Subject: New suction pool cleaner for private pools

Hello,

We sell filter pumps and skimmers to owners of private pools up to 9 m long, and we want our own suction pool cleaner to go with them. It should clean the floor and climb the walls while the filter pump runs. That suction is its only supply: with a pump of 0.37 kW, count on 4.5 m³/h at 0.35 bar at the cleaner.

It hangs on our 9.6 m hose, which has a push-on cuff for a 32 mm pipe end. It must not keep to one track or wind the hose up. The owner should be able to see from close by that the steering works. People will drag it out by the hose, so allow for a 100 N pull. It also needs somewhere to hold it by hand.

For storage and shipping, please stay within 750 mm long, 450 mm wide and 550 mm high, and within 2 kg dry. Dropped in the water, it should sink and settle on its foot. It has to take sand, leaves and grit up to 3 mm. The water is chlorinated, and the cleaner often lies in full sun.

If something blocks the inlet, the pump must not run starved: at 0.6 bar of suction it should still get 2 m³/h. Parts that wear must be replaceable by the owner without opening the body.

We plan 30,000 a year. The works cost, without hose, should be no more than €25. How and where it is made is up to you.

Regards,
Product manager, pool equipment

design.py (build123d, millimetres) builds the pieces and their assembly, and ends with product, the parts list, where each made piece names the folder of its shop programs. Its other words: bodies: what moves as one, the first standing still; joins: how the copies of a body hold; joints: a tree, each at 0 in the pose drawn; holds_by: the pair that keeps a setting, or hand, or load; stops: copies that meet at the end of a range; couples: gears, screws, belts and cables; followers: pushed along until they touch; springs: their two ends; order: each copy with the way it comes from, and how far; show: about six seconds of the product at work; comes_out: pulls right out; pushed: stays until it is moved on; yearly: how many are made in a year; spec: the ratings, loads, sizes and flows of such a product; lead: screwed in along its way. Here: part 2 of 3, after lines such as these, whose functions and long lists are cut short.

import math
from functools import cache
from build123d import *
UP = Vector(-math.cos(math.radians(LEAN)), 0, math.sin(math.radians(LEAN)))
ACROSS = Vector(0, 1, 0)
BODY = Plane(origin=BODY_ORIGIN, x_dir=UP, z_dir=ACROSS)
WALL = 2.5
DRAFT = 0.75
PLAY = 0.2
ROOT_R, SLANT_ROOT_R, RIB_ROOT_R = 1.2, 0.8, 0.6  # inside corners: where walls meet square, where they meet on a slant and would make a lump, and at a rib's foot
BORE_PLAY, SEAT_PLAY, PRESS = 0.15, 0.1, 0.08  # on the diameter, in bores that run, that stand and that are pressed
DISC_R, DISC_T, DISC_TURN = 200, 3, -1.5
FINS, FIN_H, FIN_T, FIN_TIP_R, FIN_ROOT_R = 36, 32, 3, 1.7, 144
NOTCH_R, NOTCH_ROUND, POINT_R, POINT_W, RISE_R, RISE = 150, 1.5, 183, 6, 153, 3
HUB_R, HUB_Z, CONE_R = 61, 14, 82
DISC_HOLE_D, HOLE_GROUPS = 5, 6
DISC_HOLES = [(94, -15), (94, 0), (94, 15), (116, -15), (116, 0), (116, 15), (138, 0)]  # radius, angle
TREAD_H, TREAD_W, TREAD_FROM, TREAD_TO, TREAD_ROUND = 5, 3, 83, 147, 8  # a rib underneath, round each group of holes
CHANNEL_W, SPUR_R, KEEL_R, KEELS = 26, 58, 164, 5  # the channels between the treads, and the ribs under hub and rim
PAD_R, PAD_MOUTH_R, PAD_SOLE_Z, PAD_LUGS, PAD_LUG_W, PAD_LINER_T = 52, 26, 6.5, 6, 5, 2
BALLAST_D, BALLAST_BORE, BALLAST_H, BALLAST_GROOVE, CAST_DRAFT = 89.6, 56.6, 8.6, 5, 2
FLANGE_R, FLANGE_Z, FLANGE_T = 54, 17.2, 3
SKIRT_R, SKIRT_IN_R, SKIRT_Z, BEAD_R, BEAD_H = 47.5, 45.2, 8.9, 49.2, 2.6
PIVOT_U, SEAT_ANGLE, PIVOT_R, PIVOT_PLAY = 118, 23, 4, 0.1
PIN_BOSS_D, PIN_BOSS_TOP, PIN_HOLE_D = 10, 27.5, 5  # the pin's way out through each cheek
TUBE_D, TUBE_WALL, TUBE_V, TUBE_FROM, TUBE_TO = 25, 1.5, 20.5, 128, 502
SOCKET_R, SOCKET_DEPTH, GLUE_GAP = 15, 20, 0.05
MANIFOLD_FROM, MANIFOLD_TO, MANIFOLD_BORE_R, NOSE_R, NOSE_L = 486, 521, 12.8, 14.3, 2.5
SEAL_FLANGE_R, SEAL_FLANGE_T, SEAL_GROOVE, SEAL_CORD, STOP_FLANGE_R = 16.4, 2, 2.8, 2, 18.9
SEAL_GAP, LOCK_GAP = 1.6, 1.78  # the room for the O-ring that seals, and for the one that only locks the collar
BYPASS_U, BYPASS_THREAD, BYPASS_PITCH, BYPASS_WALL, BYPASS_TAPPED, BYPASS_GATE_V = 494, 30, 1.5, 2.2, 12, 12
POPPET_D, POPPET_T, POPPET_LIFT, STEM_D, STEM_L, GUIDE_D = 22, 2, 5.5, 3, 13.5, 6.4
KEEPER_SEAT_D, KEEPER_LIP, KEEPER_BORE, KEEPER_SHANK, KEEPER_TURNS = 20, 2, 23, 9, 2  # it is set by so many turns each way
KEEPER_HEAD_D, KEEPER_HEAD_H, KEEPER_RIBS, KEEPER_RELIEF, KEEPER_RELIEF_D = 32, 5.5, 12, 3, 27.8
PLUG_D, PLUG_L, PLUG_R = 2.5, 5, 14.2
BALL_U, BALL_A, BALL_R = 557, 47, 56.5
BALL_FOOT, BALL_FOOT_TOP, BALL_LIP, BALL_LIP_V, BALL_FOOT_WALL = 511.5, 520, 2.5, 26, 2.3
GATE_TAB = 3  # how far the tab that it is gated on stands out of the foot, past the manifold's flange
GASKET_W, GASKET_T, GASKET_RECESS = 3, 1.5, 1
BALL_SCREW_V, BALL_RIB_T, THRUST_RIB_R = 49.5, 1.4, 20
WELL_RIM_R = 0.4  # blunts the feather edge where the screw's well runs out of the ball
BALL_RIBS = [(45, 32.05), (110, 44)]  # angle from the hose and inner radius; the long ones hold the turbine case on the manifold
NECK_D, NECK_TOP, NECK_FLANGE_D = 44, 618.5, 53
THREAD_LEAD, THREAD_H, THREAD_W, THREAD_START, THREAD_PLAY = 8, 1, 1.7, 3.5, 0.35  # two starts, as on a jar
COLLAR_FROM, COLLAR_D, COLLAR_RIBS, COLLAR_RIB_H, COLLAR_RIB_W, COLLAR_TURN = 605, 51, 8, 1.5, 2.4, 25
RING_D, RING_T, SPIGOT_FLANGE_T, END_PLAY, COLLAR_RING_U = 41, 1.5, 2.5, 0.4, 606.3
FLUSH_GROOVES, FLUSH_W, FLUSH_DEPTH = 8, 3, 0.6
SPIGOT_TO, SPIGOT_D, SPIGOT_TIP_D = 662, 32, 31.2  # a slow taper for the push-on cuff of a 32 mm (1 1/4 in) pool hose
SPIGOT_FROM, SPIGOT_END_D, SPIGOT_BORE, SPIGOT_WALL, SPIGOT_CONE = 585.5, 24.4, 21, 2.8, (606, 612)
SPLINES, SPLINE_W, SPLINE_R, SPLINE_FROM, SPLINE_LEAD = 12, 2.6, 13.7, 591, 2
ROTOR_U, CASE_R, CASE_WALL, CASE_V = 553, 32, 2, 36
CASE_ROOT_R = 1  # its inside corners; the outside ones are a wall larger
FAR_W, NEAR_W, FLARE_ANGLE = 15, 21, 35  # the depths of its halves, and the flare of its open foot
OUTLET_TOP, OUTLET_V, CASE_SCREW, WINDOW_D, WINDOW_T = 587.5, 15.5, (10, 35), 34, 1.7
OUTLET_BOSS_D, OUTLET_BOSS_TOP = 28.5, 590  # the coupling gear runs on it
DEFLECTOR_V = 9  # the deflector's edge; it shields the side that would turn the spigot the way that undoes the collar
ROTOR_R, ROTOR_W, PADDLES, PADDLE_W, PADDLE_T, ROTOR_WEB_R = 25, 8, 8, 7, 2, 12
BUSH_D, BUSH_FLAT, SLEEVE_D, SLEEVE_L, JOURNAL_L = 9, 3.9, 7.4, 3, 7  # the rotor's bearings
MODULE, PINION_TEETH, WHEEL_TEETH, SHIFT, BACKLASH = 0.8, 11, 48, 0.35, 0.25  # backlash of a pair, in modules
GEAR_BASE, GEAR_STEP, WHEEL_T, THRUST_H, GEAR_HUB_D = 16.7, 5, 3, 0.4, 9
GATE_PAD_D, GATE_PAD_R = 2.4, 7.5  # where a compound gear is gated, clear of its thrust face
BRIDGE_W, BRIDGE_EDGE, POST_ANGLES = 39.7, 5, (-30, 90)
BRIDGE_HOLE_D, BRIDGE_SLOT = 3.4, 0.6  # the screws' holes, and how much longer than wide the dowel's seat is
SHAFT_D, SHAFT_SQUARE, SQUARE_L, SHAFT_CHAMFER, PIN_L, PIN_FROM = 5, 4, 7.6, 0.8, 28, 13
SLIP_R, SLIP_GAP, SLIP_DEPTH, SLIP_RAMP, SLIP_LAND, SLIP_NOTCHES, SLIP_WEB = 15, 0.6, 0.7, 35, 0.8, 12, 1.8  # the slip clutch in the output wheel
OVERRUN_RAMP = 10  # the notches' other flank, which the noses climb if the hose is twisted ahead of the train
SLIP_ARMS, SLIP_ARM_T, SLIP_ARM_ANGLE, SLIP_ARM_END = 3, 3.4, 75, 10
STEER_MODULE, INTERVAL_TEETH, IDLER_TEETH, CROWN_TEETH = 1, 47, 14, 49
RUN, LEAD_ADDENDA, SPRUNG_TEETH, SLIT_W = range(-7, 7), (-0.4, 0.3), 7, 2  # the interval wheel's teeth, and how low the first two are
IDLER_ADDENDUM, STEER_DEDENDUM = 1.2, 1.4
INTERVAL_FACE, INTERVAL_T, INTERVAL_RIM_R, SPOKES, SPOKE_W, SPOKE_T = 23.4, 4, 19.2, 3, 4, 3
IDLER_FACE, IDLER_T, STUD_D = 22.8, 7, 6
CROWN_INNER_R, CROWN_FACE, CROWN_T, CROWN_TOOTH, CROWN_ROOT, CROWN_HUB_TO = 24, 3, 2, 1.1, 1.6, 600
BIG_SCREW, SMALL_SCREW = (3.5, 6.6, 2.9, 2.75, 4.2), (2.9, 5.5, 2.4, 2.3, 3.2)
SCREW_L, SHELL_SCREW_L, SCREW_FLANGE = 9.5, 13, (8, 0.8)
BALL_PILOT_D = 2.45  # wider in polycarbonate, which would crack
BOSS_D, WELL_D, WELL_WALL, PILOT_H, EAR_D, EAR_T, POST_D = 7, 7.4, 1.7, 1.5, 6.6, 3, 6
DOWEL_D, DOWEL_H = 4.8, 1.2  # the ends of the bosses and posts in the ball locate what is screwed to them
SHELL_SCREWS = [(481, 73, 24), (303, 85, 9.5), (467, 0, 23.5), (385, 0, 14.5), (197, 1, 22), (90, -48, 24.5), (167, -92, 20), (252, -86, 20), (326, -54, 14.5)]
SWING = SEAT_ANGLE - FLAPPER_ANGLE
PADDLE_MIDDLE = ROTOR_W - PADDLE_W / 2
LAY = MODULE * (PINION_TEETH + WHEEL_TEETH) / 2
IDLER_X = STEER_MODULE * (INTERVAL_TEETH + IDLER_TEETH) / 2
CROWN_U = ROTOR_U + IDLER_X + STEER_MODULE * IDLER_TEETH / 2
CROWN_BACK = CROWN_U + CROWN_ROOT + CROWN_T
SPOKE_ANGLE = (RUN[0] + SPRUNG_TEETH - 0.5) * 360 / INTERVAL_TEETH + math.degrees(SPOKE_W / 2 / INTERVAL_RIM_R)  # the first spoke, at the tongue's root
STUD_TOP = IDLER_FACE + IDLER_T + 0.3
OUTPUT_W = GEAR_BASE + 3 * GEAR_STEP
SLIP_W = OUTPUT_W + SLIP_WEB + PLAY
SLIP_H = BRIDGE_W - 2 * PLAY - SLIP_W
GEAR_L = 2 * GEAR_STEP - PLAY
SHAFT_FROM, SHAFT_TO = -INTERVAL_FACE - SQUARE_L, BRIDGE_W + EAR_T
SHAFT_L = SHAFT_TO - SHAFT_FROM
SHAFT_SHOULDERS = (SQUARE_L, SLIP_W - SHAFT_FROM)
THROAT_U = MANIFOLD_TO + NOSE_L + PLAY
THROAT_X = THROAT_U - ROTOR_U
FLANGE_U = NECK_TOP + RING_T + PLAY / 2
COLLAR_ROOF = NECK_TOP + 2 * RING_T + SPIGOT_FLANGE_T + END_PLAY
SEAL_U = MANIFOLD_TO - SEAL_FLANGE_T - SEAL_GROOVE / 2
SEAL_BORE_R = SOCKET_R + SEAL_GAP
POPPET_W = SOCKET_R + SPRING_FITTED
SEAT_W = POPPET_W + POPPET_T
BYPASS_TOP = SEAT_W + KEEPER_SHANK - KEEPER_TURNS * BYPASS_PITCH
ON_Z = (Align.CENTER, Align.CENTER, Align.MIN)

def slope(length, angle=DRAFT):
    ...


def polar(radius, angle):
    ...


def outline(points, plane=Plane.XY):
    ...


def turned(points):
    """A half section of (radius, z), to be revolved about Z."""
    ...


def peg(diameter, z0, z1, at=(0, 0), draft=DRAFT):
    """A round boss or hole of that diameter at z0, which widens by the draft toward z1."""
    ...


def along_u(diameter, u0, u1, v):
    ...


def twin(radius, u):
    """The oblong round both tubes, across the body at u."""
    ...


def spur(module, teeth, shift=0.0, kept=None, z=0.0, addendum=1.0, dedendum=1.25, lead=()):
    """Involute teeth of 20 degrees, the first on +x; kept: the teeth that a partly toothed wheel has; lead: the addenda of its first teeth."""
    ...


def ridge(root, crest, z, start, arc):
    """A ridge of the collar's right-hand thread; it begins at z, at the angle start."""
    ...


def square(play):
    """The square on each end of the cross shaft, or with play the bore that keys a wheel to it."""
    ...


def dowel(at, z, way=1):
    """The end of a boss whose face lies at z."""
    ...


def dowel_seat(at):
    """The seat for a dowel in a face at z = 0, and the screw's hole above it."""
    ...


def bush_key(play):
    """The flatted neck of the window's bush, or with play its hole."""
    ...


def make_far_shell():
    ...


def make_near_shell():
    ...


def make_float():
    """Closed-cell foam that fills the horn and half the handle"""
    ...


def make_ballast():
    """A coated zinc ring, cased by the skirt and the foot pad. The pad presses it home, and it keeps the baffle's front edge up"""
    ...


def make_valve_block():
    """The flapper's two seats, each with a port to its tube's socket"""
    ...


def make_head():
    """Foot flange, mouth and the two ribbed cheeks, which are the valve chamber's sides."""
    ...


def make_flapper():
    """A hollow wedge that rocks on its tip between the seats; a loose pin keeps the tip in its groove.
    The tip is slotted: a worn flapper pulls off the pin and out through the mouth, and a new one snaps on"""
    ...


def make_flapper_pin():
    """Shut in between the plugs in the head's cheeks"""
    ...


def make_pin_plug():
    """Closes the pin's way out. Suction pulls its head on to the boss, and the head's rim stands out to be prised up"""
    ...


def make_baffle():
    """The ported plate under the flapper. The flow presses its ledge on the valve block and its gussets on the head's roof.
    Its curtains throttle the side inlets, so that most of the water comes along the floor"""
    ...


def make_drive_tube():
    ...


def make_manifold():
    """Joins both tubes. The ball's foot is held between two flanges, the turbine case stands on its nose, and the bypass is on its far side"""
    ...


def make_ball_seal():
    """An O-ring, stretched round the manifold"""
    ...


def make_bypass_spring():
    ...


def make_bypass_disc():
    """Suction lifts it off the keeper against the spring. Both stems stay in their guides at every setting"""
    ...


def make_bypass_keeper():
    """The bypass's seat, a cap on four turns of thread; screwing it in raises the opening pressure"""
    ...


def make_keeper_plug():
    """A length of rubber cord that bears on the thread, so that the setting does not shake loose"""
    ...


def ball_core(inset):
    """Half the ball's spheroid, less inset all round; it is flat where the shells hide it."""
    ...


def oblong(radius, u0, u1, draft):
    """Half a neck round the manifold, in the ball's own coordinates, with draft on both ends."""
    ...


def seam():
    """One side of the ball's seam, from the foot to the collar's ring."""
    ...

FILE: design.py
def lip_ends():
    """The lip runs along the foot's flat sides only: with its halves eased apart, the ball draws out of the closed shells."""
    with BuildPart() as part:
        add(oblong(SEAL_BORE_R, BALL_FOOT - 3, BALL_FOOT_TOP, 1))
        with BuildSketch():
            Rectangle(4 * BALL_R, 2 * BALL_LIP_V)
        extrude(amount=BALL_R, taper=-1, mode=Mode.SUBTRACT)
    return part.part


@cache
def make_seam_gasket():
    """Self-adhesive closed-cell EPDM sponge, squeezed by a third"""
    with BuildPart() as part:
        extrude(seam(), amount=GASKET_T)
    return part.part


@cache
def make_collar_ring():
    """An O-ring on the neck; its friction locks the collar"""
    with BuildPart() as part:
        Torus((NECK_D + SEAL_CORD) / 2, SEAL_CORD / 2)
    return part.part


@cache
def make_ball_half():
    """Both halves are alike: each has one screw well, one boss and one recess for a gasket."""
    r, flange, top, bore = NECK_D / 2, COLLAR_FROM - BALL_U, NECK_TOP - BALL_U, SPIGOT_D / 2 + PLAY
    with BuildPart() as ribs:
        for angle, start in BALL_RIBS:
            with BuildSketch(), Locations((ROTOR_U - BALL_U, 0)), PolarLocations(start, 2, -angle, 4 * angle):
                Rectangle(30, BALL_RIB_T, align=(Align.MIN, Align.CENTER))
            extrude(amount=BALL_R, taper=-0.55)
        # this rib keeps the coupling gear in mesh
        with BuildSketch(Plane.XY.offset(THRUST_RIB_R)), Locations((CROWN_BACK + 0.3 - BALL_U, 0)):
            Rectangle(10, BALL_RIB_T, align=(Align.MIN, Align.CENTER))
        extrude(amount=THRUST_RIB_R, taper=-0.55)
        add([peg(2 * SMALL_SCREW[0], 0, BALL_R, (0, BALL_SCREW_V)), peg(WELL_D + 2, 0, BALL_R, (0, -BALL_SCREW_V))])
    with BuildPart() as room:
        add(ball_core(WALL))
        add(ribs.part, mode=Mode.SUBTRACT)
        fillet(room.edges(Select.NEW).filter_by_position(Axis.Z, 1, BALL_R).filter_by(lambda edge: edge.length > 2 * WALL), RIB_ROOT_R)
    with BuildPart() as part:
        add(ball_core(0))
        add(oblong(SEAL_BORE_R + BALL_FOOT_WALL, BALL_FOOT, BALL_FOOT_TOP + 8, 1))
        fillet(part.edges(Select.NEW).filter_by_position(Axis.Z, 1, BALL_R), SLANT_ROOT_R)
        with BuildSketch() as neck:
            Polygon((35, 0), (top, 0), (top, bore), (top - 0.45, r - 0.4), (top - 0.8, r), (flange + 0.15, r), (flange - 0.2, NECK_FLANGE_D / 2),
                    (flange - 2.8, NECK_FLANGE_D / 2), (flange - 3.2, r), (35, r), align=None)
            fillet(neck.vertices().sort_by_distance((flange - 1.5, r, 0))[:2], RIB_ROOT_R)
        revolve(axis=Axis.X, revolution_arc=180)
        fillet(part.edges(Select.NEW).sort_by(Axis.Z)[-1], RIB_ROOT_R)
        add([Plane.YZ * ridge(r, r + THREAD_H, flange + THREAD_START + (k - 1 / 18) * THREAD_LEAD / 2, -10, 200) for k in (0, 1)])
        split(bisect_by=Plane.XY)
        with BuildSketch(), Locations((BALL_FOOT - BALL_U, -TUBE_V - STOP_FLANGE_R)):
            Rectangle(WALL, 2 * GATE_TAB, align=(Align.MIN, Align.CENTER))
        extrude(amount=WALL, taper=1)
        add(room.part, mode=Mode.SUBTRACT)
        with BuildSketch() as throat:
            Polygon((35, 0), (top + 2, 0), (top + 2, bore), (top - 2.5, bore), (top - 3, r - WALL), (35, r - WALL), align=None)
            fillet(throat.vertices().sort_by_distance((top, r, 0))[0], ROOT_R)
        revolve(axis=Axis.X, revolution_arc=180, mode=Mode.SUBTRACT)
        add([oblong(SEAL_BORE_R, BALL_FOOT + BALL_LIP, BALL_FOOT_TOP + 10, 0.55), oblong(SOCKET_R + PLAY, BALL_FOOT - 3, BALL_FOOT_TOP, 1)], mode=Mode.SUBTRACT)
        add(lip_ends(), mode=Mode.SUBTRACT)
        extrude(seam(), amount=GASKET_RECESS, mode=Mode.SUBTRACT)
        add(dowel((0, BALL_SCREW_V), 0, -1))
        add(peg(SMALL_SCREW[1] + 0.7, EAR_T, BALL_R, (0, -BALL_SCREW_V)), mode=Mode.SUBTRACT)
        fillet(part.edges(Select.NEW), WELL_RIM_R)
        add([peg(BALL_PILOT_D, -DOWEL_H, 21, (0, BALL_SCREW_V), -0.5), dowel_seat((0, -BALL_SCREW_V))], mode=Mode.SUBTRACT)
    return part.part


def case_side(inset):
    """The plan of the case's foot, on the side of the upper tube."""
    side = [(THROAT_X - 5, CASE_V - inset), (3, CASE_V - inset), polar(CASE_R - 1 - inset, 55)]
    return outline([*side, (side[-1][0], 0), (side[0][0], 0)])


def case_outline(inset):
    with BuildSketch() as sketch:
        add(case_side(inset))
        mirror(about=Plane.XZ)
        Circle(CASE_R - inset - 0.05)
        Rectangle(OUTLET_TOP - ROTOR_U - inset, 2 * (OUTLET_V - inset), align=(Align.MIN, Align.CENTER))
    return sketch.sketch


def case_flare(inset):
    bore = MANIFOLD_BORE_R + (CASE_WALL - inset) / math.cos(math.radians(FLARE_ANGLE))
    return loft([twin(bore + slope(along, FLARE_ANGLE), THROAT_X + along) for along in (-4, 2.5 * CASE_R)], ruled=True, mode=Mode.PRIVATE)


def case_deflector():
    """A wall across the foot over the upper tube. It turns that tube's water across to the lower side, so that both tubes drive the rotor the same way"""
    with BuildPart() as part:
        with BuildSketch() as plan:
            with Locations((THROAT_X + CASE_WALL, DEFLECTOR_V)):
                Rectangle(3 * CASE_WALL, CASE_V, align=(Align.MAX, Align.MIN))
            fillet(plan.vertices().sort_by_distance((0, 0, 0))[0], CASE_ROOT_R)
        extrude(amount=NEAR_W, taper=-DRAFT)
    return part.part


@cache
def case_body(depth, inset):
    """Half the turbine case less inset all round, flared from the manifold's bore, with its corners rounded. The deflector stands in its room."""
    top = depth - inset
    with BuildPart() as part:
        extrude(case_outline(inset), amount=top, dir=(0, 0, 1))
        draft(part.faces().sort_by(Axis.Z)[1:-1], Plane.XY, DRAFT)
        add(case_flare(inset), mode=Mode.INTERSECT)
        upright = lambda: part.edges().filter_by_position(Axis.Z, 1, top - 1).sort_by(Axis.X)
        fillet(upright()[-4:-2], CASE_ROOT_R + inset)
        flared = upright().filter_by(GeomType.HYPERBOLA).filter_by_position(Axis.X, THROAT_X, 0)
        fillet([*part.faces().sort_by(Axis.Z)[-1].edges(), *upright()[-2:], *flared], CASE_ROOT_R + CASE_WALL - inset)
        if inset:
            add(case_deflector(), mode=Mode.SUBTRACT)
            fillet(part.edges(Select.NEW).filter_by_position(Axis.Z, 1, depth).filter_by_position(Axis.X, THROAT_X - 2, 0), CASE_ROOT_R)
        split(bisect_by=Plane.YZ.offset(THROAT_X - 0.5))
    return part.part


def case_ports():
    """The rebate for the manifold's nose, and the outlet round the spigot"""
    return [Pos(BALL_U - ROTOR_U, 0, 0) * oblong(NOSE_R + SEAT_PLAY, MANIFOLD_TO - 2, THROAT_U + 0.1, 0.55),
            along_u(SPIGOT_END_D + 2 * PLAY + SEAT_PLAY, ROTOR_R, OUTLET_BOSS_TOP + 2 - ROTOR_U, 0)]


def case_half(depth):
    """What both halves of the turbine case share. The foot is open beside the deflector, and the rotor is cleared through it."""
    with BuildPart() as boss:
        add(along_u(OUTLET_BOSS_D, OUTLET_TOP - CASE_WALL - 1 - ROTOR_U, OUTLET_BOSS_TOP + 1 - ROTOR_U, 0))
        split(bisect_by=Plane.XY)
        split(bisect_by=Plane(origin=(OUTLET_BOSS_TOP - ROTOR_U, 0, 0), z_dir=(-1, 0, -slope(1, 0.55))))
    with BuildPart() as part:
        add(case_body(depth, 0))
        add([boss.part, Pos(BALL_U - ROTOR_U, 0, 0) * oblong(SEAL_FLANGE_R, MANIFOLD_TO, THROAT_U + 1.6, 0.55)])
        add([case_body(depth, CASE_WALL), *case_ports()], mode=Mode.SUBTRACT)
    return part.part


def case_ears(height):
    x, y = CASE_SCREW
    with BuildPart() as part:
        with BuildSketch():
            for side in (1, -1):
                SlotCenterPoint((0.95 * x, 0.95 * side * y), (x, side * y), EAR_D)
        extrude(amount=height, taper=DRAFT)
        extrude(case_outline(1), amount=height, mode=Mode.SUBTRACT)
    return part.part


def bridge_posts():
    return [polar(LAY, angle) for angle in POST_ANGLES]


def post_core(at):
    """Hollows a post from below, up to a web under its screw."""
    return peg(POST_D - 2.6, FAR_W - CASE_WALL, BRIDGE_W - SCREW_L - 0.5, at, -1)


@cache
def make_far_case():
    x, y = CASE_SCREW
    with BuildPart() as part:
        add(case_half(FAR_W))
        add(case_ears(EAR_T))
        add([peg(POST_D, BRIDGE_W, FAR_W - 1, at) for at in bridge_posts()])
        fillet(part.edges(Select.NEW), CASE_ROOT_R)
        add(dowel(bridge_posts()[-1], BRIDGE_W))
        for at in bridge_posts():
            add([peg(SMALL_SCREW[3], BRIDGE_W + DOWEL_H, BRIDGE_W - SCREW_L + 1, at, -0.5), post_core(at)], mode=Mode.SUBTRACT)
        with Locations((0, -LAY, PIN_FROM - 1.3)):
            Cylinder(GEAR_HUB_D / 2, GEAR_BASE - PLAY - PIN_FROM + 1.3, align=ON_Z)
        with Locations((0, -LAY, PIN_FROM)):
            Cylinder((SHAFT_D - PRESS) / 2, PIN_L, align=ON_Z, mode=Mode.SUBTRACT)
        Cylinder(MODULE * (PINION_TEETH / 2 + 1 + SHIFT) + 0.3, FAR_W, align=ON_Z, mode=Mode.SUBTRACT)
        add([dowel_seat((x, side * y)) for side in (1, -1)], mode=Mode.SUBTRACT)
    return part.part


@cache
def make_near_case():
    x, y = CASE_SCREW
    with BuildPart() as part:
        add(case_half(NEAR_W))
        add(case_ears(SCREW_L - 1))
        add(peg(STUD_D + 1.2, IDLER_FACE - PLAY, NEAR_W - CASE_WALL - CASE_ROOT_R, (IDLER_X, 0)) - case_body(NEAR_W, CASE_WALL))
        add(peg(STUD_D, NEAR_W, STUD_TOP, (IDLER_X, 0), -0.55))
        add(peg(SMALL_SCREW[3], STUD_TOP, NEAR_W - 0.5, (IDLER_X, 0), -0.5), mode=Mode.SUBTRACT)
        Cylinder(WINDOW_D / 2, NEAR_W, align=ON_Z, mode=Mode.SUBTRACT)
        for side in (1, -1):
            add(dowel((x, side * y), 0, -1))
            add(peg(SMALL_SCREW[3], -DOWEL_H, SCREW_L, (x, side * y), -0.5), mode=Mode.SUBTRACT)
        mirror(about=Plane.XY, mode=Mode.REPLACE)
    return part.part


@cache
def make_window():
    """Shows the rotor turning."""
    r = WINDOW_D / 2 - GLUE_GAP
    with BuildPart() as part:
        revolve(turned([(0, 0), (r - 1.6, 0), (r - 1.5, -CASE_WALL), (r - 0.3, -CASE_WALL), (r, 0.3 - CASE_WALL), (r, 0),
                        (r + 1.5, 0), (r + 1.5, WINDOW_T), (0, WINDOW_T)]), Axis.Z)
        extrude(bush_key(BORE_PLAY), amount=WINDOW_T, mode=Mode.SUBTRACT)
    return part.part


@cache
def make_window_bush():
    """Carries the near end of the cross shaft inside, and of the rotor outside. It is shut in between rotor and window"""
    bore, r, sleeve, low, top = (SHAFT_D + BORE_PLAY) / 2, BUSH_D / 2, SLEEVE_D / 2, -CASE_WALL - SLEEVE_L, INTERVAL_FACE - PLAY - NEAR_W
    with BuildPart() as part:
        revolve(turned([(bore + slope(top - low, 0.55), low), (sleeve - 0.2, low), (sleeve, low + 0.2), (sleeve, -CASE_WALL), (r + 1.2, -CASE_WALL), (r + 1.2, 0),
                        (bore + slope(top, 0.55), 0)]), Axis.Z)
        extrude(bush_key(0), amount=top)
        chamfer(part.edges().group_by(Axis.Z)[-1], 0.3)
        add(peg(2 * bore, top, 0, draft=0.55), mode=Mode.SUBTRACT)
    return part.part


@cache
def make_rotor():
    """Paddle wheel and first pinion, free on the cross shaft and the window's bush.
    The paddles run 5 mm clear of the case and 4 mm clear of its deflector, and leave a lane beside them almost as wide as a tube's bore"""
    hub, end = 2 * MODULE * (PINION_TEETH / 2 + 1 + SHIFT) + 0.1, CASE_WALL + 0.3 - NEAR_W
    with BuildPart() as part:
        with BuildSketch(Plane.XY.offset(PADDLE_MIDDLE)), PolarLocations(ROTOR_R / 2 + 1.5, PADDLES):
            Rectangle(ROTOR_R - 3, PADDLE_T)
        extrude(amount=PADDLE_W / 2, both=True, taper=0.6)
        with Locations((0, 0, PADDLE_MIDDLE)):
            Cylinder(ROTOR_WEB_R, PADDLE_T)
        add([peg(hub, GEAR_BASE - 0.5, PADDLE_MIDDLE, draft=0.55), peg(SLEEVE_D + 3.4, end, PADDLE_MIDDLE)])
        extrude(spur(MODULE, PINION_TEETH, SHIFT, z=GEAR_BASE - 0.5), amount=GEAR_STEP + 0.5 - PLAY)
        add(peg(SHAFT_D + BORE_PLAY, GEAR_BASE + GEAR_STEP, 0, draft=0.6), mode=Mode.SUBTRACT)
        add(peg(SLEEVE_D + PLAY, end, GEAR_BASE + GEAR_STEP - JOURNAL_L, draft=-0.55), mode=Mode.SUBTRACT)
    return part.part


@cache
def make_compound_gear():
    """Wheel and pinion in one: a stage of 48 to 11"""
    with BuildPart() as part:
        Cylinder(GEAR_HUB_D / 2, THRUST_H, align=ON_Z)
        add(peg(GATE_PAD_D, 0, THRUST_H, (GATE_PAD_R, 0), 10))
        extrude(spur(MODULE, WHEEL_TEETH, -SHIFT, z=THRUST_H), amount=WHEEL_T)
        extrude(spur(MODULE, PINION_TEETH, SHIFT, z=THRUST_H + WHEEL_T), amount=GEAR_L - THRUST_H - WHEEL_T)
        add([peg(SHAFT_D + BORE_PLAY, THRUST_H + WHEEL_T, end, draft=0.6) for end in (0, GEAR_L)], mode=Mode.SUBTRACT)
    return part.part


def slip_nose(play):
    """A nose of the slip hub, on +x, or with play its notch."""
    tip, rise = SLIP_R + SLIP_DEPTH + play, SLIP_DEPTH + SLIP_GAP + 0.3 + play
    foot = SLIP_LAND / 2 + slope(rise, 90 - SLIP_RAMP)
    return outline([(tip, -SLIP_LAND / 2), (tip, SLIP_LAND / 2), (tip - rise, foot), (tip - rise, -foot)])


def slip_notch():
    """A nose's notch, on +x. An arm that is pushed presses its nose in, so the flank ahead of the nose is a long shallow arc."""
    tip, land = SLIP_R + SLIP_DEPTH + SEAT_PLAY, SLIP_LAND / 2
    flank = [(tip, land), *[polar(tip - slope(along, OVERRUN_RAMP), math.degrees((land + along) / tip)) for along in (3, 6)]]
    with BuildSketch() as sketch:
        with BuildLine():
            ThreePointArc(*flank)
            Polyline(flank[-1], (0, 0), flank[0])
        make_face()
        add(slip_nose(SEAT_PLAY))
    return sketch.sketch


@cache
def make_output_wheel():
    """Free on the cross shaft; it drives the slip hub by the notches in its rim"""
    face, top = GEAR_STEP - PLAY, SLIP_W + SLIP_H - OUTPUT_W
    with BuildPart() as part:
        extrude(spur(MODULE, WHEEL_TEETH, -SHIFT), amount=face)
        with Locations((0, 0, face)):
            Cylinder(SLIP_R + WALL, top - face, align=ON_Z)
        with BuildSketch(Plane.XY.offset(top)):
            Circle(SLIP_R)
            with PolarLocations(0, SLIP_NOTCHES, SLIP_ARM_ANGLE):
                add(slip_notch())
        extrude(amount=SLIP_WEB - top, taper=0.55, mode=Mode.SUBTRACT)
        Cylinder((SHAFT_D + BORE_PLAY) / 2, top, align=ON_Z, mode=Mode.SUBTRACT)
    return part.part


@cache
def make_slip_hub():
    """The train's torque limiter: its three arms, pulled by their noses, give way if anything after it is held. It is also the shaft's far journal"""
    outer = SLIP_R - SLIP_GAP
    with BuildSketch() as arm:
        Circle(outer)
        Circle(outer - SLIP_ARM_T, mode=Mode.SUBTRACT)
        Polygon((0, 0), polar(2 * outer, 0), polar(2 * outer, SLIP_ARM_ANGLE + SLIP_ARM_END), align=None, mode=Mode.INTERSECT)
        Rectangle(outer, SPOKE_W - 0.4, align=(Align.MIN, Align.CENTER))
        Circle(outer, mode=Mode.INTERSECT)
        fillet(arm.vertices().sort_by_distance((outer - SLIP_ARM_T, SPOKE_W / 2, 0))[0], 1.5)
        add(Rot(0, 0, SLIP_ARM_ANGLE) * slip_nose(0))
    with BuildPart() as part:
        Cylinder(GEAR_HUB_D / 2, SHAFT_TO - SLIP_W, align=ON_Z)
        chamfer(part.edges().sort_by(Axis.Z)[-1], 0.4)
        with BuildSketch(Plane.XY.offset(SLIP_H)), PolarLocations(0, SLIP_ARMS):
            add(arm.sketch)
        extrude(amount=-SLIP_H, taper=0.55)
        extrude(square(-PRESS), amount=SQUARE_L, mode=Mode.SUBTRACT)
        add(peg(SHAFT_D + PLAY, SQUARE_L, SHAFT_TO - SLIP_W), mode=Mode.SUBTRACT)
    return part.part


@cache
def make_gear_bridge():
    """Carries the far ends of the cross shaft and the lay pin. The pin locates it, and the dowel of the opposite post clocks it in a slot"""
    low, lay = GEAR_BASE + 4 * GEAR_STEP - BRIDGE_W, (0, -LAY)
    with BuildPart() as part:
        with BuildSketch():
            Polygon(lay, *bridge_posts(), align=None)
            offset(amount=BRIDGE_EDGE)
            Circle(GEAR_HUB_D / 2 + BRIDGE_EDGE - 1)
        extrude(amount=EAR_T)
        with Locations((*lay, low)):
            Cylinder(GEAR_HUB_D / 2, -low, align=ON_Z)
        add(peg(SHAFT_D + SEAT_PLAY / 2, PIN_FROM + PIN_L + PLAY - BRIDGE_W, low, lay, 0.55), mode=Mode.SUBTRACT)
        Cylinder((GEAR_HUB_D + PLAY) / 2, EAR_T, align=ON_Z, mode=Mode.SUBTRACT)
        with BuildSketch(), Locations(bridge_posts()[-1]):
            SlotCenterToCenter(BRIDGE_SLOT, DOWEL_D + SEAT_PLAY, rotation=POST_ANGLES[-1])
        extrude(amount=DOWEL_H + 0.1, taper=1, mode=Mode.SUBTRACT)
        with Locations(*bridge_posts()):
            Cylinder(BRIDGE_HOLE_D / 2, EAR_T, align=ON_Z, mode=Mode.SUBTRACT)
    return part.part


@cache
def make_cross_shaft():
    """Takes the slow motion from the far side to the near; the slip hub and the interval wheel are pressed on its squares"""
    low, high = SHAFT_SHOULDERS
    with BuildPart() as part:
        Cylinder(SHAFT_D / 2, SHAFT_L, align=ON_Z)
        chamfer(part.edges().filter_by(GeomType.CIRCLE), SHAFT_CHAMFER)
        for start, length in ((0, low), (high, SHAFT_L - high)):
            with BuildSketch(Plane.XY.offset(start)):
                Circle(SHAFT_D)
                Rectangle(SHAFT_SQUARE, SHAFT_SQUARE, mode=Mode.SUBTRACT)
            extrude(amount=length, mode=Mode.SUBTRACT)
    return part.part


@cache
def make_interval_wheel():
    """One run of teeth steers the hose once a turn. The rim is slit ahead of the run, so that its first half is a sprung tongue:
    a tooth that meets one of the idler's tip to tip ducks under it, and the next picks the idler up."""
    pitch = 360 / INTERVAL_TEETH
    with BuildPart() as part:
        extrude(spur(STEER_MODULE, INTERVAL_TEETH, kept=RUN, dedendum=STEER_DEDENDUM, lead=LEAD_ADDENDA), amount=INTERVAL_T)
        add(peg(2 * INTERVAL_RIM_R, 0, INTERVAL_T), mode=Mode.SUBTRACT)
        with BuildSketch(), PolarLocations(INTERVAL_RIM_R, 1, (RUN[0] - 1) * pitch):
            Rectangle(INTERVAL_RIM_R, SLIT_W)
        extrude(amount=INTERVAL_T, taper=-DRAFT, mode=Mode.SUBTRACT)
        with BuildSketch(), PolarLocations(INTERVAL_RIM_R / 2 + 1.5, SPOKES, SPOKE_ANGLE):
            Rectangle(INTERVAL_RIM_R - 1, SPOKE_W)
        extrude(amount=SPOKE_T)
        add(peg(GEAR_HUB_D + 0.5, SQUARE_L, 0))
        extrude(square(-PRESS), amount=SQUARE_L, mode=Mode.SUBTRACT)
    return part.part


@cache
def make_idler():
    """Passes the interval wheel's steps to the coupling gear"""
    with BuildPart() as part:
        extrude(spur(STEER_MODULE, IDLER_TEETH, addendum=IDLER_ADDENDUM), amount=IDLER_T)
        Cylinder((STUD_D + BORE_PLAY) / 2, IDLER_T, align=ON_Z, mode=Mode.SUBTRACT)
    return part.part


def spigot_end(u):
    """The radius of the spigot's lower end at u."""
    return SPIGOT_END_D / 2 + slope(u - SPIGOT_FROM, 0.55)


@cache
def make_coupling_gear():
    """A crown wheel, z = 0 at its pitch plane. It runs on the turbine case's boss, which sets its depth of mesh, and the spigot slides in its splines"""
    seat, back, top = OUTLET_BOSS_TOP + 0.1 - CROWN_U, CROWN_BACK - CROWN_U, CROWN_HUB_TO - CROWN_U
    low, tip, outer = OUTLET_TOP + 0.5 - CROWN_U, -0.8 * STEER_MODULE, CROWN_INNER_R + CROWN_FACE
    pilot, hub = (OUTLET_BOSS_D + PLAY) / 2, SPLINE_R + 2.2
    bore = lambda z: spigot_end(CROWN_U + z) + PLAY
    half = lambda z: CROWN_TOOTH / 2 + slope(z, 20)
    with BuildPart() as part:
        revolve(turned([(pilot + 0.4, low), (hub, low), (hub + 0.1, CROWN_ROOT), (outer, CROWN_ROOT), (outer, back), (hub, back), (hub - 0.1, top),
                        (bore(top) + 0.6, top), (bore(top), top - 0.6), (bore(seat), seat), (pilot, seat), (pilot, low + 0.4)]), Axis.Z)
        fillet([face.inner_wires()[0].edge() for face in part.faces().filter_by(Plane.XY).sort_by(SortBy.AREA)[-2:]], CROWN_T / 2)
        with BuildSketch(Plane.XY.offset(seat)), PolarLocations(SPLINE_R + PLAY, SPLINES):
            Rectangle(3, SPLINE_W + PLAY, align=(Align.MAX, Align.CENTER))
        extrude(amount=top - seat, taper=-0.55, mode=Mode.SUBTRACT)
        tooth = outline([(half(CROWN_ROOT), CROWN_ROOT), (-half(CROWN_ROOT), CROWN_ROOT), (-half(tip), tip), (half(tip), tip)], Plane.YZ.offset(CROWN_INNER_R))
        with PolarLocations(0, CROWN_TEETH):
            add(extrude(tooth, amount=CROWN_FACE - 0.1, mode=Mode.PRIVATE))
    return part.part


@cache
def make_spigot():
    z = lambda u: u - SPIGOT_FROM
    r, flange, length, (low, high) = SPIGOT_D / 2, z(FLANGE_U), z(SPIGOT_TO), map(z, SPIGOT_CONE)
    wide, spline = r - SPIGOT_WALL - 0.2, z(SPLINE_FROM)
    with BuildPart() as rib:
        with BuildSketch(Plane.XY.offset((low + high) / 2)), Locations((SPLINE_R, 0)):
            Rectangle(2, SPLINE_W, align=(Align.MAX, Align.CENTER))
        extrude(amount=spline + SPLINE_LEAD - (low + high) / 2, taper=0.55)
        with BuildSketch(Plane.XY.offset(spline)), Locations((SPIGOT_END_D / 2, 0)):
            Rectangle(0.8, 0.6)
        loft([rib.faces().sort_by(Axis.Z)[0], *rib.pending_faces])
    with BuildPart() as part:
        revolve(turned([(SPIGOT_BORE / 2, 0), (SPIGOT_END_D / 2 - 0.6, 0), (SPIGOT_END_D / 2, 0.6), (spigot_end(SPIGOT_CONE[0]), low), (r - 0.1, high),
                        (r, flange), (RING_D / 2, flange), (RING_D / 2, flange + SPIGOT_FLANGE_T), (r, flange + SPIGOT_FLANGE_T),
                        (SPIGOT_TIP_D / 2, length - 0.8), (SPIGOT_TIP_D / 2 - 0.6, length), (wide + slope(length - high, 0.55), length),
                        (wide, high + 1), (SPIGOT_BORE / 2 + slope(low, 0.55), low + 1)]), Axis.Z)
        with PolarLocations(0, SPLINES):
            add(rib.part)
        # grooves under the flange let clean water into the ball, which keeps grit from the gears
        with BuildSketch(Plane.XY.offset(flange)):
            with PolarLocations(RING_D / 2, FLUSH_GROOVES, 180 / FLUSH_GROOVES):
                Rectangle(RING_D / 2, FLUSH_W)
            Circle(r, mode=Mode.SUBTRACT)
        extrude(amount=FLUSH_DEPTH, mode=Mode.SUBTRACT)
    return part.part


@cache
def make_swivel_ring():
    """A bearing ring on each side of the spigot's flange"""
    with BuildPart() as part:
        Cylinder(RING_D / 2, RING_T, align=ON_Z)
        Cylinder(SPIGOT_D / 2 + PLAY, RING_T, align=ON_Z, mode=Mode.SUBTRACT)
    return part.part


@cache
def make_collar():
    """A hand nut: it seats on the neck's flange, which leaves the spigot its end play."""
    r, roof, hole = COLLAR_D / 2, COLLAR_ROOF - COLLAR_FROM, SPIGOT_D / 2 + 0.3
    top, bore, seat, lead_in = roof + WALL, NECK_D / 2 + THREAD_H + PLAY, NECK_D / 2 + LOCK_GAP, 100
    with BuildPart() as part:
        revolve(turned([(seat + 0.5, 0), (r + 0.3, 0), (r, top - 1), (r - 1, top), (hole, top), (hole, roof), (bore - 0.1, roof),
                        (bore + slope(roof, 0.8) - 0.1, 2.4), (seat, 2.2), (seat, 0.6)]), Axis.Z)
        low = THREAD_START - THREAD_W - 0.03 + THREAD_LEAD * lead_in / 360
        add([ridge(bore, NECK_D / 2 + THREAD_PLAY, low, start + lead_in - COLLAR_TURN, 360 - lead_in) for start in (90, 270)])
        with BuildSketch(), PolarLocations(r + COLLAR_RIB_H / 2 - 0.4, COLLAR_RIBS):
            Rectangle(COLLAR_RIB_H + 2.2, COLLAR_RIB_W + 0.5)
        extrude(amount=top, taper=DRAFT)
        with BuildSketch(Plane.XY.offset(top)), PolarLocations((hole + r) / 2 + 0.5, COLLAR_RIBS):
            Rectangle(r - hole, 1.8)
        extrude(amount=3, taper=3)
        revolve(turned([(hole + 1.5, top + 3), (r + 1, top + 0.6), (r + 1, top + 3)]), Axis.Z, mode=Mode.SUBTRACT)
    return part.part


@cache
def make_foot_pad():
    """Its lip snaps over the head's bead, and its liner cases the ballast; dirt runs in between its curved lugs"""
    top, lip, liner = HUB_Z - PLAY, SKIRT_Z + BEAD_H, PAD_MOUTH_R + PAD_LINER_T
    with BuildPart() as part:
        revolve(turned([(PAD_MOUTH_R + 1.2, PAD_SOLE_Z), (PAD_R - 1.2, PAD_SOLE_Z), (PAD_R, PAD_SOLE_Z + 1.2), (PAD_R + 0.1, top), (SKIRT_R + 0.8, top), (SKIRT_R, top - 0.8),
                        (SKIRT_R, lip), (BEAD_R, lip - 0.2), (BEAD_R, SKIRT_Z), (liner + 0.1, SKIRT_Z), (liner, FLANGE_Z - 0.6), (liner - 0.5, FLANGE_Z),
                        (PAD_MOUTH_R + 0.2, FLANGE_Z), (PAD_MOUTH_R, PAD_SOLE_Z + 1.2)]), Axis.Z)
        with BuildSketch(Plane.XY.offset(PAD_SOLE_Z)), PolarLocations(0, PAD_LUGS):
            SlotArc(Edge.make_three_point_arc(polar(PAD_MOUTH_R + 8, 0), polar(PAD_MOUTH_R + 16, 7), polar(PAD_R - 4.5, 20)), PAD_LUG_W)
        extrude(amount=-PAD_SOLE_Z, taper=2)
    return part.part


def disc_middle():
    """Radius and height of a line inside the disc's sheet, from the hub to the points."""
    middle = TREAD_H + DISC_T / 2
    return [(SPUR_R - 1, HUB_Z + DISC_T / 2), (HUB_R, HUB_Z - 1), (CONE_R, middle), (RISE_R, middle), (POINT_R - 1.5, middle + RISE)]

def disc_treads():
    """The ribs that the disc stands on. The holes keep suction out of each tread, so the water runs in through the channels between them"""
    with BuildPart() as part:
        with BuildSketch() as tread:
            Circle(TREAD_TO)
            Circle(TREAD_FROM, mode=Mode.SUBTRACT)
            apex = CHANNEL_W / 2 / math.sin(math.pi / HOLE_GROUPS)
            with Locations((apex, 0)):
                Polygon((0, 0), polar(DISC_R, -180 / HOLE_GROUPS), polar(DISC_R, 180 / HOLE_GROUPS), align=None, mode=Mode.INTERSECT)
            fillet(tread.vertices(), TREAD_ROUND)
        extrude(amount=TREAD_H + 1, taper=-2)
        extrude(offset(tread.sketch, -TREAD_W, mode=Mode.PRIVATE), amount=TREAD_H + 1, taper=2, mode=Mode.SUBTRACT)
        # a spur carries the hub, and a keel each point of the rim between two channels
        with BuildPart() as ribs:
            with BuildSketch():
                step = 360 / FINS
                for inner, outer, count in ((SPUR_R, TREAD_FROM + 1, 1), (TREAD_TO - 1.5, POINT_R, KEELS)):
                    with PolarLocations(inner, count, -step * (count - 1) / 2, step * count):
                        Rectangle(outer - inner, TREAD_W, align=(Align.MIN, Align.CENTER))
            extrude(amount=HUB_Z + 1, taper=-1)
            revolve(turned([(0, 0), (KEEL_R, 0), *disc_middle()[::-1], (0, HUB_Z + DISC_T / 2)]), Axis.Z, mode=Mode.INTERSECT)
    return part.part


@cache
def make_disc():
    """Suction holds it to the floor; it turns freely between the head's flange and the foot pad."""
    hole, top, sheet = SKIRT_R + 0.4, HUB_Z + DISC_T, TREAD_H + DISC_T
    with BuildPart() as fin:
        with BuildSketch(Plane.XZ) as blade:
            Polygon((FIN_ROOT_R, sheet - 1.3), (POINT_R - 1, sheet + RISE - 1.3), (DISC_R + 1.5, FIN_H - 2), (DISC_R - 1, FIN_H + 1), align=None)
            fillet(blade.vertices().sort_by(Axis.Y)[2:], FIN_TIP_R)
        extrude(amount=FIN_T, both=True)
        with BuildSketch(Plane.XY.offset(TREAD_H)), Locations((DISC_R - 25, 0)):
            Rectangle(80, FIN_T)
        extrude(amount=FIN_H, taper=1, mode=Mode.INTERSECT)
    with BuildPart() as part:
        revolve(turned([(hole, HUB_Z), (HUB_R - 3.5, HUB_Z), (HUB_R - 1.5, HUB_Z - 2.2), (CONE_R - 0.5, TREAD_H), (RISE_R, TREAD_H), (POINT_R + 1, TREAD_H + RISE),
                        (POINT_R + 1, sheet + RISE), (RISE_R, sheet), (CONE_R, sheet), (HUB_R + 0.5, top - 2.8), (HUB_R, top - 1.2), (HUB_R - 2, top), (hole + ROOT_R, top),
                        (hole, top - ROOT_R)]), Axis.Z)
        with BuildSketch() as rim:
            Polygon(*[polar(r, 360 * k / FINS + angle) for k in range(FINS) for r, angle in
                      ((NOTCH_R, -180 / FINS), (POINT_R, -math.degrees(POINT_W / 2 / POINT_R)), (POINT_R, math.degrees(POINT_W / 2 / POINT_R)))], align=None)
            fillet(rim.vertices().sort_by_distance((0, 0, 0))[:FINS], NOTCH_ROUND)
        extrude(amount=top, mode=Mode.INTERSECT)
        with PolarLocations(0, FINS):
            add(fin.part)
        with PolarLocations(0, HOLE_GROUPS):
            add(disc_treads())
        with Locations(*[(*polar(r, 360 * k / HOLE_GROUPS + angle), TREAD_H) for k in range(HOLE_GROUPS) for r, angle in DISC_HOLES]):
            Cylinder(DISC_HOLE_D / 2, DISC_T, align=ON_Z, mode=Mode.SUBTRACT)
    return part.part


# Bought fasteners, all of A4 stainless steel

def tapping_screw(size, length):
    d, head, high = size[:3]
    with BuildPart() as part:
        revolve(turned([(0, -length), (0.1 * d, -length), (d / 2, 0.8 * d - length), (d / 2, 0), (head / 2, 0), (head / 2, 0.58 * high), (head / 3, high), (0, high)]), Axis.Z)
        with BuildSketch(Plane.XY.offset(high)):
            Rectangle(0.55 * head, 0.12 * head)
            Rectangle(0.12 * head, 0.55 * head)
        extrude(amount=-0.5 * high, mode=Mode.SUBTRACT)
    return part.part


@cache
def make_shell_screw():
    return tapping_screw(BIG_SCREW, SHELL_SCREW_L)


@cache
def make_case_screw():
    return tapping_screw(SMALL_SCREW, SCREW_L)


@cache
def make_idler_screw():
    """Its flange keeps the idler on the stud."""
    with BuildPart() as part:
        add(tapping_screw(SMALL_SCREW, SCREW_L - 1.5))
        Cylinder(SCREW_FLANGE[0] / 2, SCREW_FLANGE[1], align=ON_Z)
    return part.part


@cache
def make_lay_pin():
    with BuildPart() as part:
        Cylinder(SHAFT_D / 2, PIN_L, align=ON_Z)
        chamfer(part.edges().filter_by(GeomType.CIRCLE), 0.5)
    return part.part


# Places

def far(u, v, w, turn=0.0):
    """A place in the body, with the piece's z toward the far side."""
    return BODY.location * Location((u, v, w), (0, 0, turn))


def near(u, v, w, turn=0.0):
    return far(u, v, w, turn) * Location((0, 0, 0), (180, 0, 0))


def axial(u, v=0.0, turn=0.0):
    """A place with the piece's z up the body, and its x toward the near side."""
    return far(u, v, 0) * Location((0, 0, 0), (0, 90, 0)) * Location((0, 0, 0), (0, 0, turn))


def point(u, v, w):
    return [round(x, 3) for x in BODY.from_local_coords((u, v, w))]


# Each wheel is turned so that a gap meets its pinion's tooth.
TURNS = [0.0]
for toward in (-90, 90, -90, 90):
    TURNS.append((180 - (TURNS[-1] - toward) * PINION_TEETH) / WHEEL_TEETH % (360 / WHEEL_TEETH))
IDLER_TURN = (180 - TURNS[4] * INTERVAL_TEETH) / IDLER_TEETH
CROWN_TURN = (180 - IDLER_TURN * IDLER_TEETH) / CROWN_TEETH

if __name__ == "__main__":
    assembly = Compound(children=[
        Location((0, 0, 0), (0, 0, DISC_TURN)) * make_disc(),  # Disc-1
        Location((0, 0, 0)) * make_foot_pad(),  # Foot pad-1
        Location((0, 0, 0)) * make_head(),  # Head-1
        far(0, 0, 0) * make_valve_block(),  # Valve block-1
        far(PIVOT_U, 0, 0, SWING) * make_flapper(),  # Flapper-1
        far(PIVOT_U, 0, 0) * make_flapper_pin(),  # Flapper pin-1
        far(PIVOT_U, 0, PIN_BOSS_TOP) * make_pin_plug(),  # Pin plug-1
        near(PIVOT_U, 0, -PIN_BOSS_TOP) * make_pin_plug(),  # Pin plug-2
        far(0, 0, 0) * make_baffle(),  # Baffle-1
        *[axial(TUBE_FROM, side * TUBE_V) * make_drive_tube() for side in (-1, 1)],  # Drive tube
        far(0, 0, 0) * make_manifold(),  # Manifold-1
        far(SEAL_U, 0, 0) * make_ball_seal(),  # Ball seal-1
        far(BYPASS_U, 0, SOCKET_R) * make_bypass_spring(),  # Bypass spring-1
        far(BYPASS_U, 0, POPPET_W) * make_bypass_disc(),  # Bypass disc-1
        far(BYPASS_U, 0, SEAT_W) * make_bypass_keeper(),  # Bypass keeper-1
        far(BYPASS_U, PLUG_R, SEAT_W + PLAY) * make_keeper_plug(),  # Keeper plug-1
        far(ROTOR_U, 0, 0) * make_far_case(),  # Far case-1
        far(ROTOR_U, 0, 0) * make_near_case(),  # Near case-1
        near(ROTOR_U, 0, -NEAR_W) * make_window(),  # Window-1
        near(ROTOR_U, 0, -NEAR_W) * make_window_bush(),  # Window bush-1
        far(ROTOR_U, 0, 0) * make_rotor(),  # Rotor-1
        far(ROTOR_U, 0, SHAFT_FROM, TURNS[4]) * make_cross_shaft(),  # Cross shaft-1
        far(ROTOR_U, -LAY, PIN_FROM) * make_lay_pin(),  # Lay pin-1
        *[far(ROTOR_U, v, GEAR_BASE + k * GEAR_STEP, TURNS[k + 1]) * make_compound_gear() for k, v in enumerate((-LAY, 0, -LAY))],  # Compound gear
        far(ROTOR_U, 0, OUTPUT_W, TURNS[4]) * make_output_wheel(),  # Output wheel-1
        far(ROTOR_U, 0, SLIP_W, TURNS[4]) * make_slip_hub(),  # Slip hub-1
        far(ROTOR_U, 0, BRIDGE_W) * make_gear_bridge(),  # Gear bridge-1
        near(ROTOR_U, 0, -INTERVAL_FACE, TURNS[4]) * make_interval_wheel(),  # Interval wheel-1
        near(ROTOR_U + IDLER_X, 0, -IDLER_FACE, IDLER_TURN) * make_idler(),  # Idler-1
        near(ROTOR_U + IDLER_X, 0, -STUD_TOP) * make_idler_screw(),  # Idler screw-1
        *[far(ROTOR_U + CASE_SCREW[0], side * CASE_SCREW[1], EAR_T) * make_case_screw() for side in (1, -1)],  # Case screw
        *[far(ROTOR_U + x, y, BRIDGE_W + EAR_T) * make_case_screw() for x, y in bridge_posts()],  # Case screw
        axial(CROWN_U, 0, -CROWN_TURN) * make_coupling_gear(),  # Coupling gear-1
        axial(SPIGOT_FROM, 0, -CROWN_TURN) * make_spigot(),  # Spigot-1
        *[axial(u) * make_swivel_ring() for u in (NECK_TOP, COLLAR_ROOF - RING_T)],  # Swivel ring
        *[place(BALL_U, 0, 0) * make_ball_half() for place in (near, far)],  # Ball half
        near(BALL_U, BALL_SCREW_V, -EAR_T) * make_case_screw(),  # Case screw-5
        far(BALL_U, -BALL_SCREW_V, EAR_T) * make_case_screw(),  # Case screw-6
        near(BALL_U, 0, GASKET_T - GASKET_RECESS) * make_seam_gasket(),  # Seam gasket-1
        far(BALL_U, 0, GASKET_RECESS - GASKET_T) * make_seam_gasket(),  # Seam gasket-2
        axial(COLLAR_RING_U) * make_collar_ring(),  # Collar ring-1
        axial(COLLAR_FROM, 0, COLLAR_TURN) * make_collar(),  # Collar-1
        far(0, 0, 0) * make_near_shell(),  # Near shell-1
        far(0, 0, 0) * make_far_shell(),  # Far shell-1
        far(0, 0, 0) * make_float(),  # Float-1
        Location((0, 0, FLANGE_Z - BALLAST_H)) * make_ballast(),  # Ballast-1
        *[far(u, v, PILOT_H + WALL) * make_shell_screw() for u, v, _ in SHELL_SCREWS],  # Shell screw
    ])

BLUE, DARK_BLUE, LIGHT_BLUE, CHARCOAL, WHITE = "#0a62ad plastic", "#0b4f94 plastic", "#0a7cc2 plastic", "#3a3a3e plastic", "white plastic"
ACETAL = "acetal (POM)"
NEARWARD, FARWARD, UPWARD, DOWNWARD = list(-ACROSS), list(ACROSS), list(UP), list(-UP)
SHELL_SCREW_COPIES = [f"Shell screw-{k + 1}" for k in range(len(SHELL_SCREWS))]


def made(folder, material, finish, **more):
    return {"folder": folder, "material": material, "finish": finish, **more}


def thread(male, d, pitch, start, end):
    return [{"male": male, "d": d, "pitch": pitch, "from": list(start), "to": list(end)}]


def spindle(name, u, v, w, **more):
    return {"name": name, "type": "hinge", "on": "cleaner", "moves": name, "at": point(u, v, w), "axis": FARWARD, **more}


def put(way, travel, *copies):
    return {"put": list(copies), "from": way, "travel": travel}


# The pool's pump is the only supply: there is no motor, cable, board or sensor.
# It draws 4.5 m3/h at 0.35 bar; the regulator at the skimmer bleeds the rest of the pump's flow. Each tube that shuts jolts the body with 0.5 N s.
# Three quarters of the water come along the floor, through passages 5 mm high or more, and rise in the mouth at 0.44 m/s.
# Suction holds the disc down with about 35 N, a third of it on the foot pad.
# The water of either tube turns the rotor the same way, at about 500 rpm, and the interval wheel at 1.4 rpm (363 to 1).
# The swivel steps 103 degrees in 13 s, then is free for 30 s. The slip hub gives way at 0.7 N m, which is 0.6 at the swivel;
# less the swivel's own 0.08, that turns the cleaner with 0.36 N m about the upright, where its foot pad asks 0.24.
# If the hose is twisted ahead of the train, the slip hub gives way at 0.8 N m.
# The swivel has no seal: about 4 % of the flow is clean water that enters there and runs through the gears into the turbine.
# The bypass opens at 0.4 bar and passes 2.7 m3/h at 0.6 bar; two turns of its keeper each way set 0.3 to 0.5 bar.
# In water the cleaner weighs 2.6 N, over its foot, and the float rights it.
product = {
    "name": "Suction pool cleaner",
    "yearly": 30000,
    # Disc and pad are TPU of 80 A, the flapper of 95 A; acetal and PP are UV-stabilised; the float is closed-cell polyurethane,
    # Acetal gears run on one another, as the water cools and lubricates them and would swell nylon.
    "pieces": {
        "Disc": made("disc", "TPU", "#1470c0 plastic"),
        "Foot pad": made("foot_pad", "TPU", "#1470c0 plastic"),
        "Head": made("head", "ASA", DARK_BLUE),
        "Valve block": made("valve_block", "ASA", DARK_BLUE),
        "Flapper": made("flapper", "TPU", CHARCOAL),
        "Flapper pin": made("flapper_pin", "stainless steel 316", "stainless steel"),
        "Pin plug": made("pin_plug", "rubber EPDM", "black rubber"),
        "Baffle": made("baffle", "ABS", CHARCOAL),
        "Drive tube": made("drive_tube", "PVC", WHITE),
        "Manifold": made("manifold", "ABS", CHARCOAL, threads=thread(False, BYPASS_THREAD, BYPASS_PITCH, (BYPASS_U, 0, BYPASS_TOP), (BYPASS_U, 0, BYPASS_TOP - BYPASS_TAPPED))),
        "Ball seal": {"bought": "O-ring 55 x 2 EPDM", "material": "rubber EPDM", "finish": "black rubber", "grams": 0.7},
        "Bypass spring": made("bypass_spring", "stainless steel 304", "stainless steel"),
        "Bypass disc": made("bypass_disc", ACETAL, WHITE),
        "Bypass keeper": made("bypass_keeper", ACETAL, LIGHT_BLUE, threads=thread(True, BYPASS_THREAD, BYPASS_PITCH, (0, 0, 0), (0, 0, KEEPER_SHANK - KEEPER_RELIEF))),
        "Keeper plug": {"bought": "EPDM cord 2.5, cut to 5", "material": "rubber EPDM", "finish": "black rubber", "grams": 0.03},
        "Far case": made("far_case", "ABS", CHARCOAL),
        "Near case": made("near_case", "ABS", CHARCOAL),
        "Window": made("window", "PC", "clear"),
        "Window bush": made("window_bush", "HDPE", WHITE),
        "Rotor": made("rotor", ACETAL, WHITE),
        "Cross shaft": made("cross_shaft", "stainless steel 316", "stainless steel"),
        "Lay pin": {"bought": "ISO2338 5x28", "material": "stainless steel 316", "finish": "stainless steel"},
        "Compound gear": made("compound_gear", ACETAL, WHITE),
        "Output wheel": made("output_wheel", ACETAL, WHITE),
        "Slip hub": made("slip_hub", ACETAL, WHITE),
        "Gear bridge": made("gear_bridge", ACETAL, CHARCOAL),
        "Interval wheel": made("interval_wheel", ACETAL, "#55565a plastic"),
        "Idler": made("idler", ACETAL, WHITE),
        "Idler screw": {"bought": "thread-forming flange screw 2.9 x 8, head 8, A4", "material": "stainless steel 316", "finish": "stainless steel", "grams": 0.8,
                        "threads": thread(True, SMALL_SCREW[0], -1.1, (0, 0, 0), (0, 0, 1.5 - SCREW_L))},
        "Case screw": {"bought": "TAPPING 2.9x9.5", "material": "stainless steel 316", "finish": "stainless steel"},
        "Coupling gear": made("coupling_gear", ACETAL, WHITE),
        "Spigot": made("spigot", ACETAL, WHITE),
        "Swivel ring": made("swivel_ring", "HDPE", WHITE),
        "Ball half": made("ball_half", "PC", "clear"),
        "Seam gasket": made("seam_gasket", "foam", "light grey foam"),
        "Collar ring": {"bought": "O-ring 43 x 2 EPDM", "material": "rubber EPDM", "finish": "black rubber", "grams": 0.5},
        "Collar": made("collar", "PP", LIGHT_BLUE),
        "Near shell": made("near_shell", "ASA", BLUE),
        "Far shell": made("far_shell", "ASA", BLUE),
        "Float": made("float", "foam", "white foam"),
        "Ballast": made("ballast", "zinc", "black paint"),
        "Shell screw": {"bought": "TAPPING 3.5x13", "material": "stainless steel 316", "finish": "stainless steel"},
    },
    "bodies": {
        "disc": ["Disc-1"],
        "cleaner": ["Head-1", "Valve block-1", "Flapper pin-1", "Pin plug-1", "Pin plug-2", "Foot pad-1", "Baffle-1", "Drive tube-1", "Drive tube-2", "Manifold-1", "Ball seal-1", "Bypass spring-1", "Far case-1", "Near case-1", "Window-1",
                    "Window bush-1", "Lay pin-1", "Gear bridge-1", "Idler screw-1", *[f"Case screw-{k}" for k in range(1, 7)], "Swivel ring-1", "Swivel ring-2",
                    "Ball half-1", "Ball half-2", "Seam gasket-1", "Seam gasket-2", "Collar ring-1", "Near shell-1", "Far shell-1", "Float-1", "Ballast-1", *SHELL_SCREW_COPIES],
        "flapper": ["Flapper-1"],
        "rotor": ["Rotor-1"],
        "first gear": ["Compound gear-1"],
        "second gear": ["Compound gear-2"],
        "third gear": ["Compound gear-3"],
        "interval wheel": ["Cross shaft-1", "Output wheel-1", "Slip hub-1", "Interval wheel-1"],  # the output wheel slips on its hub if the hose is held
        "idler": ["Idler-1"],
        "swivel": ["Spigot-1", "Coupling gear-1"],
        "collar": ["Collar-1"],
        "keeper": ["Bypass keeper-1", "Keeper plug-1"],
        "bypass": ["Bypass disc-1"],
    },
    "joins": [
        ["Foot pad-1", "Head-1", "snap"],
        ["Baffle-1", "Head-1", "snap"],
        ["Valve block-1", "Head-1", "glue"],
        *[[f"Drive tube-{k}", end, "glue"] for k in (1, 2) for end in ("Valve block-1", "Manifold-1")],
        ["Window-1", "Near case-1", "glue"],
        *[[f"Seam gasket-{k}", f"Ball half-{k}", "glue"] for k in (1, 2)],
        ["Keeper plug-1", "Bypass keeper-1", "press"],
        *[[f"Pin plug-{k}", "Head-1", "press"] for k in (1, 2)],
        ["Lay pin-1", "Far case-1", "press"],
        *[["Cross shaft-1", wheel, "press"] for wheel in ("Interval wheel-1", "Slip hub-1")],
    ],
    "joints": [
        # The disc is soft and travels with the cleaner; out of water it lets the body sag on to the lower loop
        {"name": "heading", "type": "hinge", "on": "disc", "moves": "cleaner", "at": [0, 0, HUB_Z + DISC_T / 2], "axis": [0, 0, 1]},
        spindle("flapper", PIVOT_U, 0, 0, range=[-2 * SWING, 0], holds_by="load"),
        spindle("rotor", ROTOR_U, 0, 0),
        spindle("first gear", ROTOR_U, -LAY, GEAR_BASE + GEAR_STEP),
        spindle("second gear", ROTOR_U, 0, GEAR_BASE + 2 * GEAR_STEP),
        spindle("third gear", ROTOR_U, -LAY, GEAR_BASE + 3 * GEAR_STEP),
        spindle("interval wheel", ROTOR_U, 0, -NEAR_W),
        spindle("idler", ROTOR_U + IDLER_X, 0, -IDLER_FACE - IDLER_T / 2),
        {"name": "swivel", "type": "hinge", "on": "cleaner", "moves": "swivel", "at": point(NECK_TOP, 0, 0), "axis": UPWARD},
        {"name": "collar", "type": "screw", "on": "cleaner", "moves": "collar", "at": point(COLLAR_FROM, 0, 0), "axis": UPWARD, "pitch": THREAD_LEAD, "range": [0, 630], "comes_out": True,
         "holds_by": ["Collar ring-1", "Collar-1"]},
        {"name": "keeper", "type": "screw", "on": "cleaner", "moves": "keeper", "at": point(BYPASS_U, 0, SEAT_W), "axis": NEARWARD, "pitch": BYPASS_PITCH, "range": [-1800, 360 * KEEPER_TURNS], "comes_out": True,
         "holds_by": ["Keeper plug-1", "Manifold-1"]},
        {"name": "bypass", "type": "slide", "on": "keeper", "moves": "bypass", "at": point(BYPASS_U, 0, SEAT_W), "axis": NEARWARD, "range": [0, POPPET_LIFT]},
    ],
    "stops": [
        *[{"joint": "flapper", "at": seat, "between": ["Flapper-1", "Valve block-1"]} for seat in (-2 * SWING, 0)],
        {"joint": "collar", "at": 0, "between": ["Collar-1", "Ball half-1"]},
        {"joint": "keeper", "at": 360 * KEEPER_TURNS, "between": ["Bypass keeper-1", "Manifold-1"]},
        {"joint": "bypass", "at": 0, "between": ["Bypass disc-1", "Bypass keeper-1"]},
        {"joint": "bypass", "at": POPPET_LIFT, "between": ["Bypass disc-1", "Manifold-1"]},
    ],
    "couples": [
        {"follows": "first gear", "drive": "rotor", "ratio": -PINION_TEETH / WHEEL_TEETH, "between": ["Compound gear-1", "Rotor-1"]},
        {"follows": "second gear", "drive": "first gear", "ratio": -PINION_TEETH / WHEEL_TEETH, "between": ["Compound gear-2", "Compound gear-1"]},
        {"follows": "third gear", "drive": "second gear", "ratio": -PINION_TEETH / WHEEL_TEETH, "between": ["Compound gear-3", "Compound gear-2"]},
        {"follows": "interval wheel", "drive": "third gear", "ratio": -PINION_TEETH / WHEEL_TEETH, "between": ["Output wheel-1", "Compound gear-3"]},
        {"follows": "swivel", "drive": "idler", "ratio": IDLER_TEETH / CROWN_TEETH, "between": ["Coupling gear-1", "Idler-1"]},
    ],
    "followers": [{"joint": "idler", "between": ["Idler-1", "Interval wheel-1"], "pushed": True}],
    "springs": [{"copy": "Bypass spring-1", "from": ["cleaner", point(BYPASS_U, 0, SOCKET_R)], "to": ["bypass", point(BYPASS_U, 0, POPPET_W)]}],
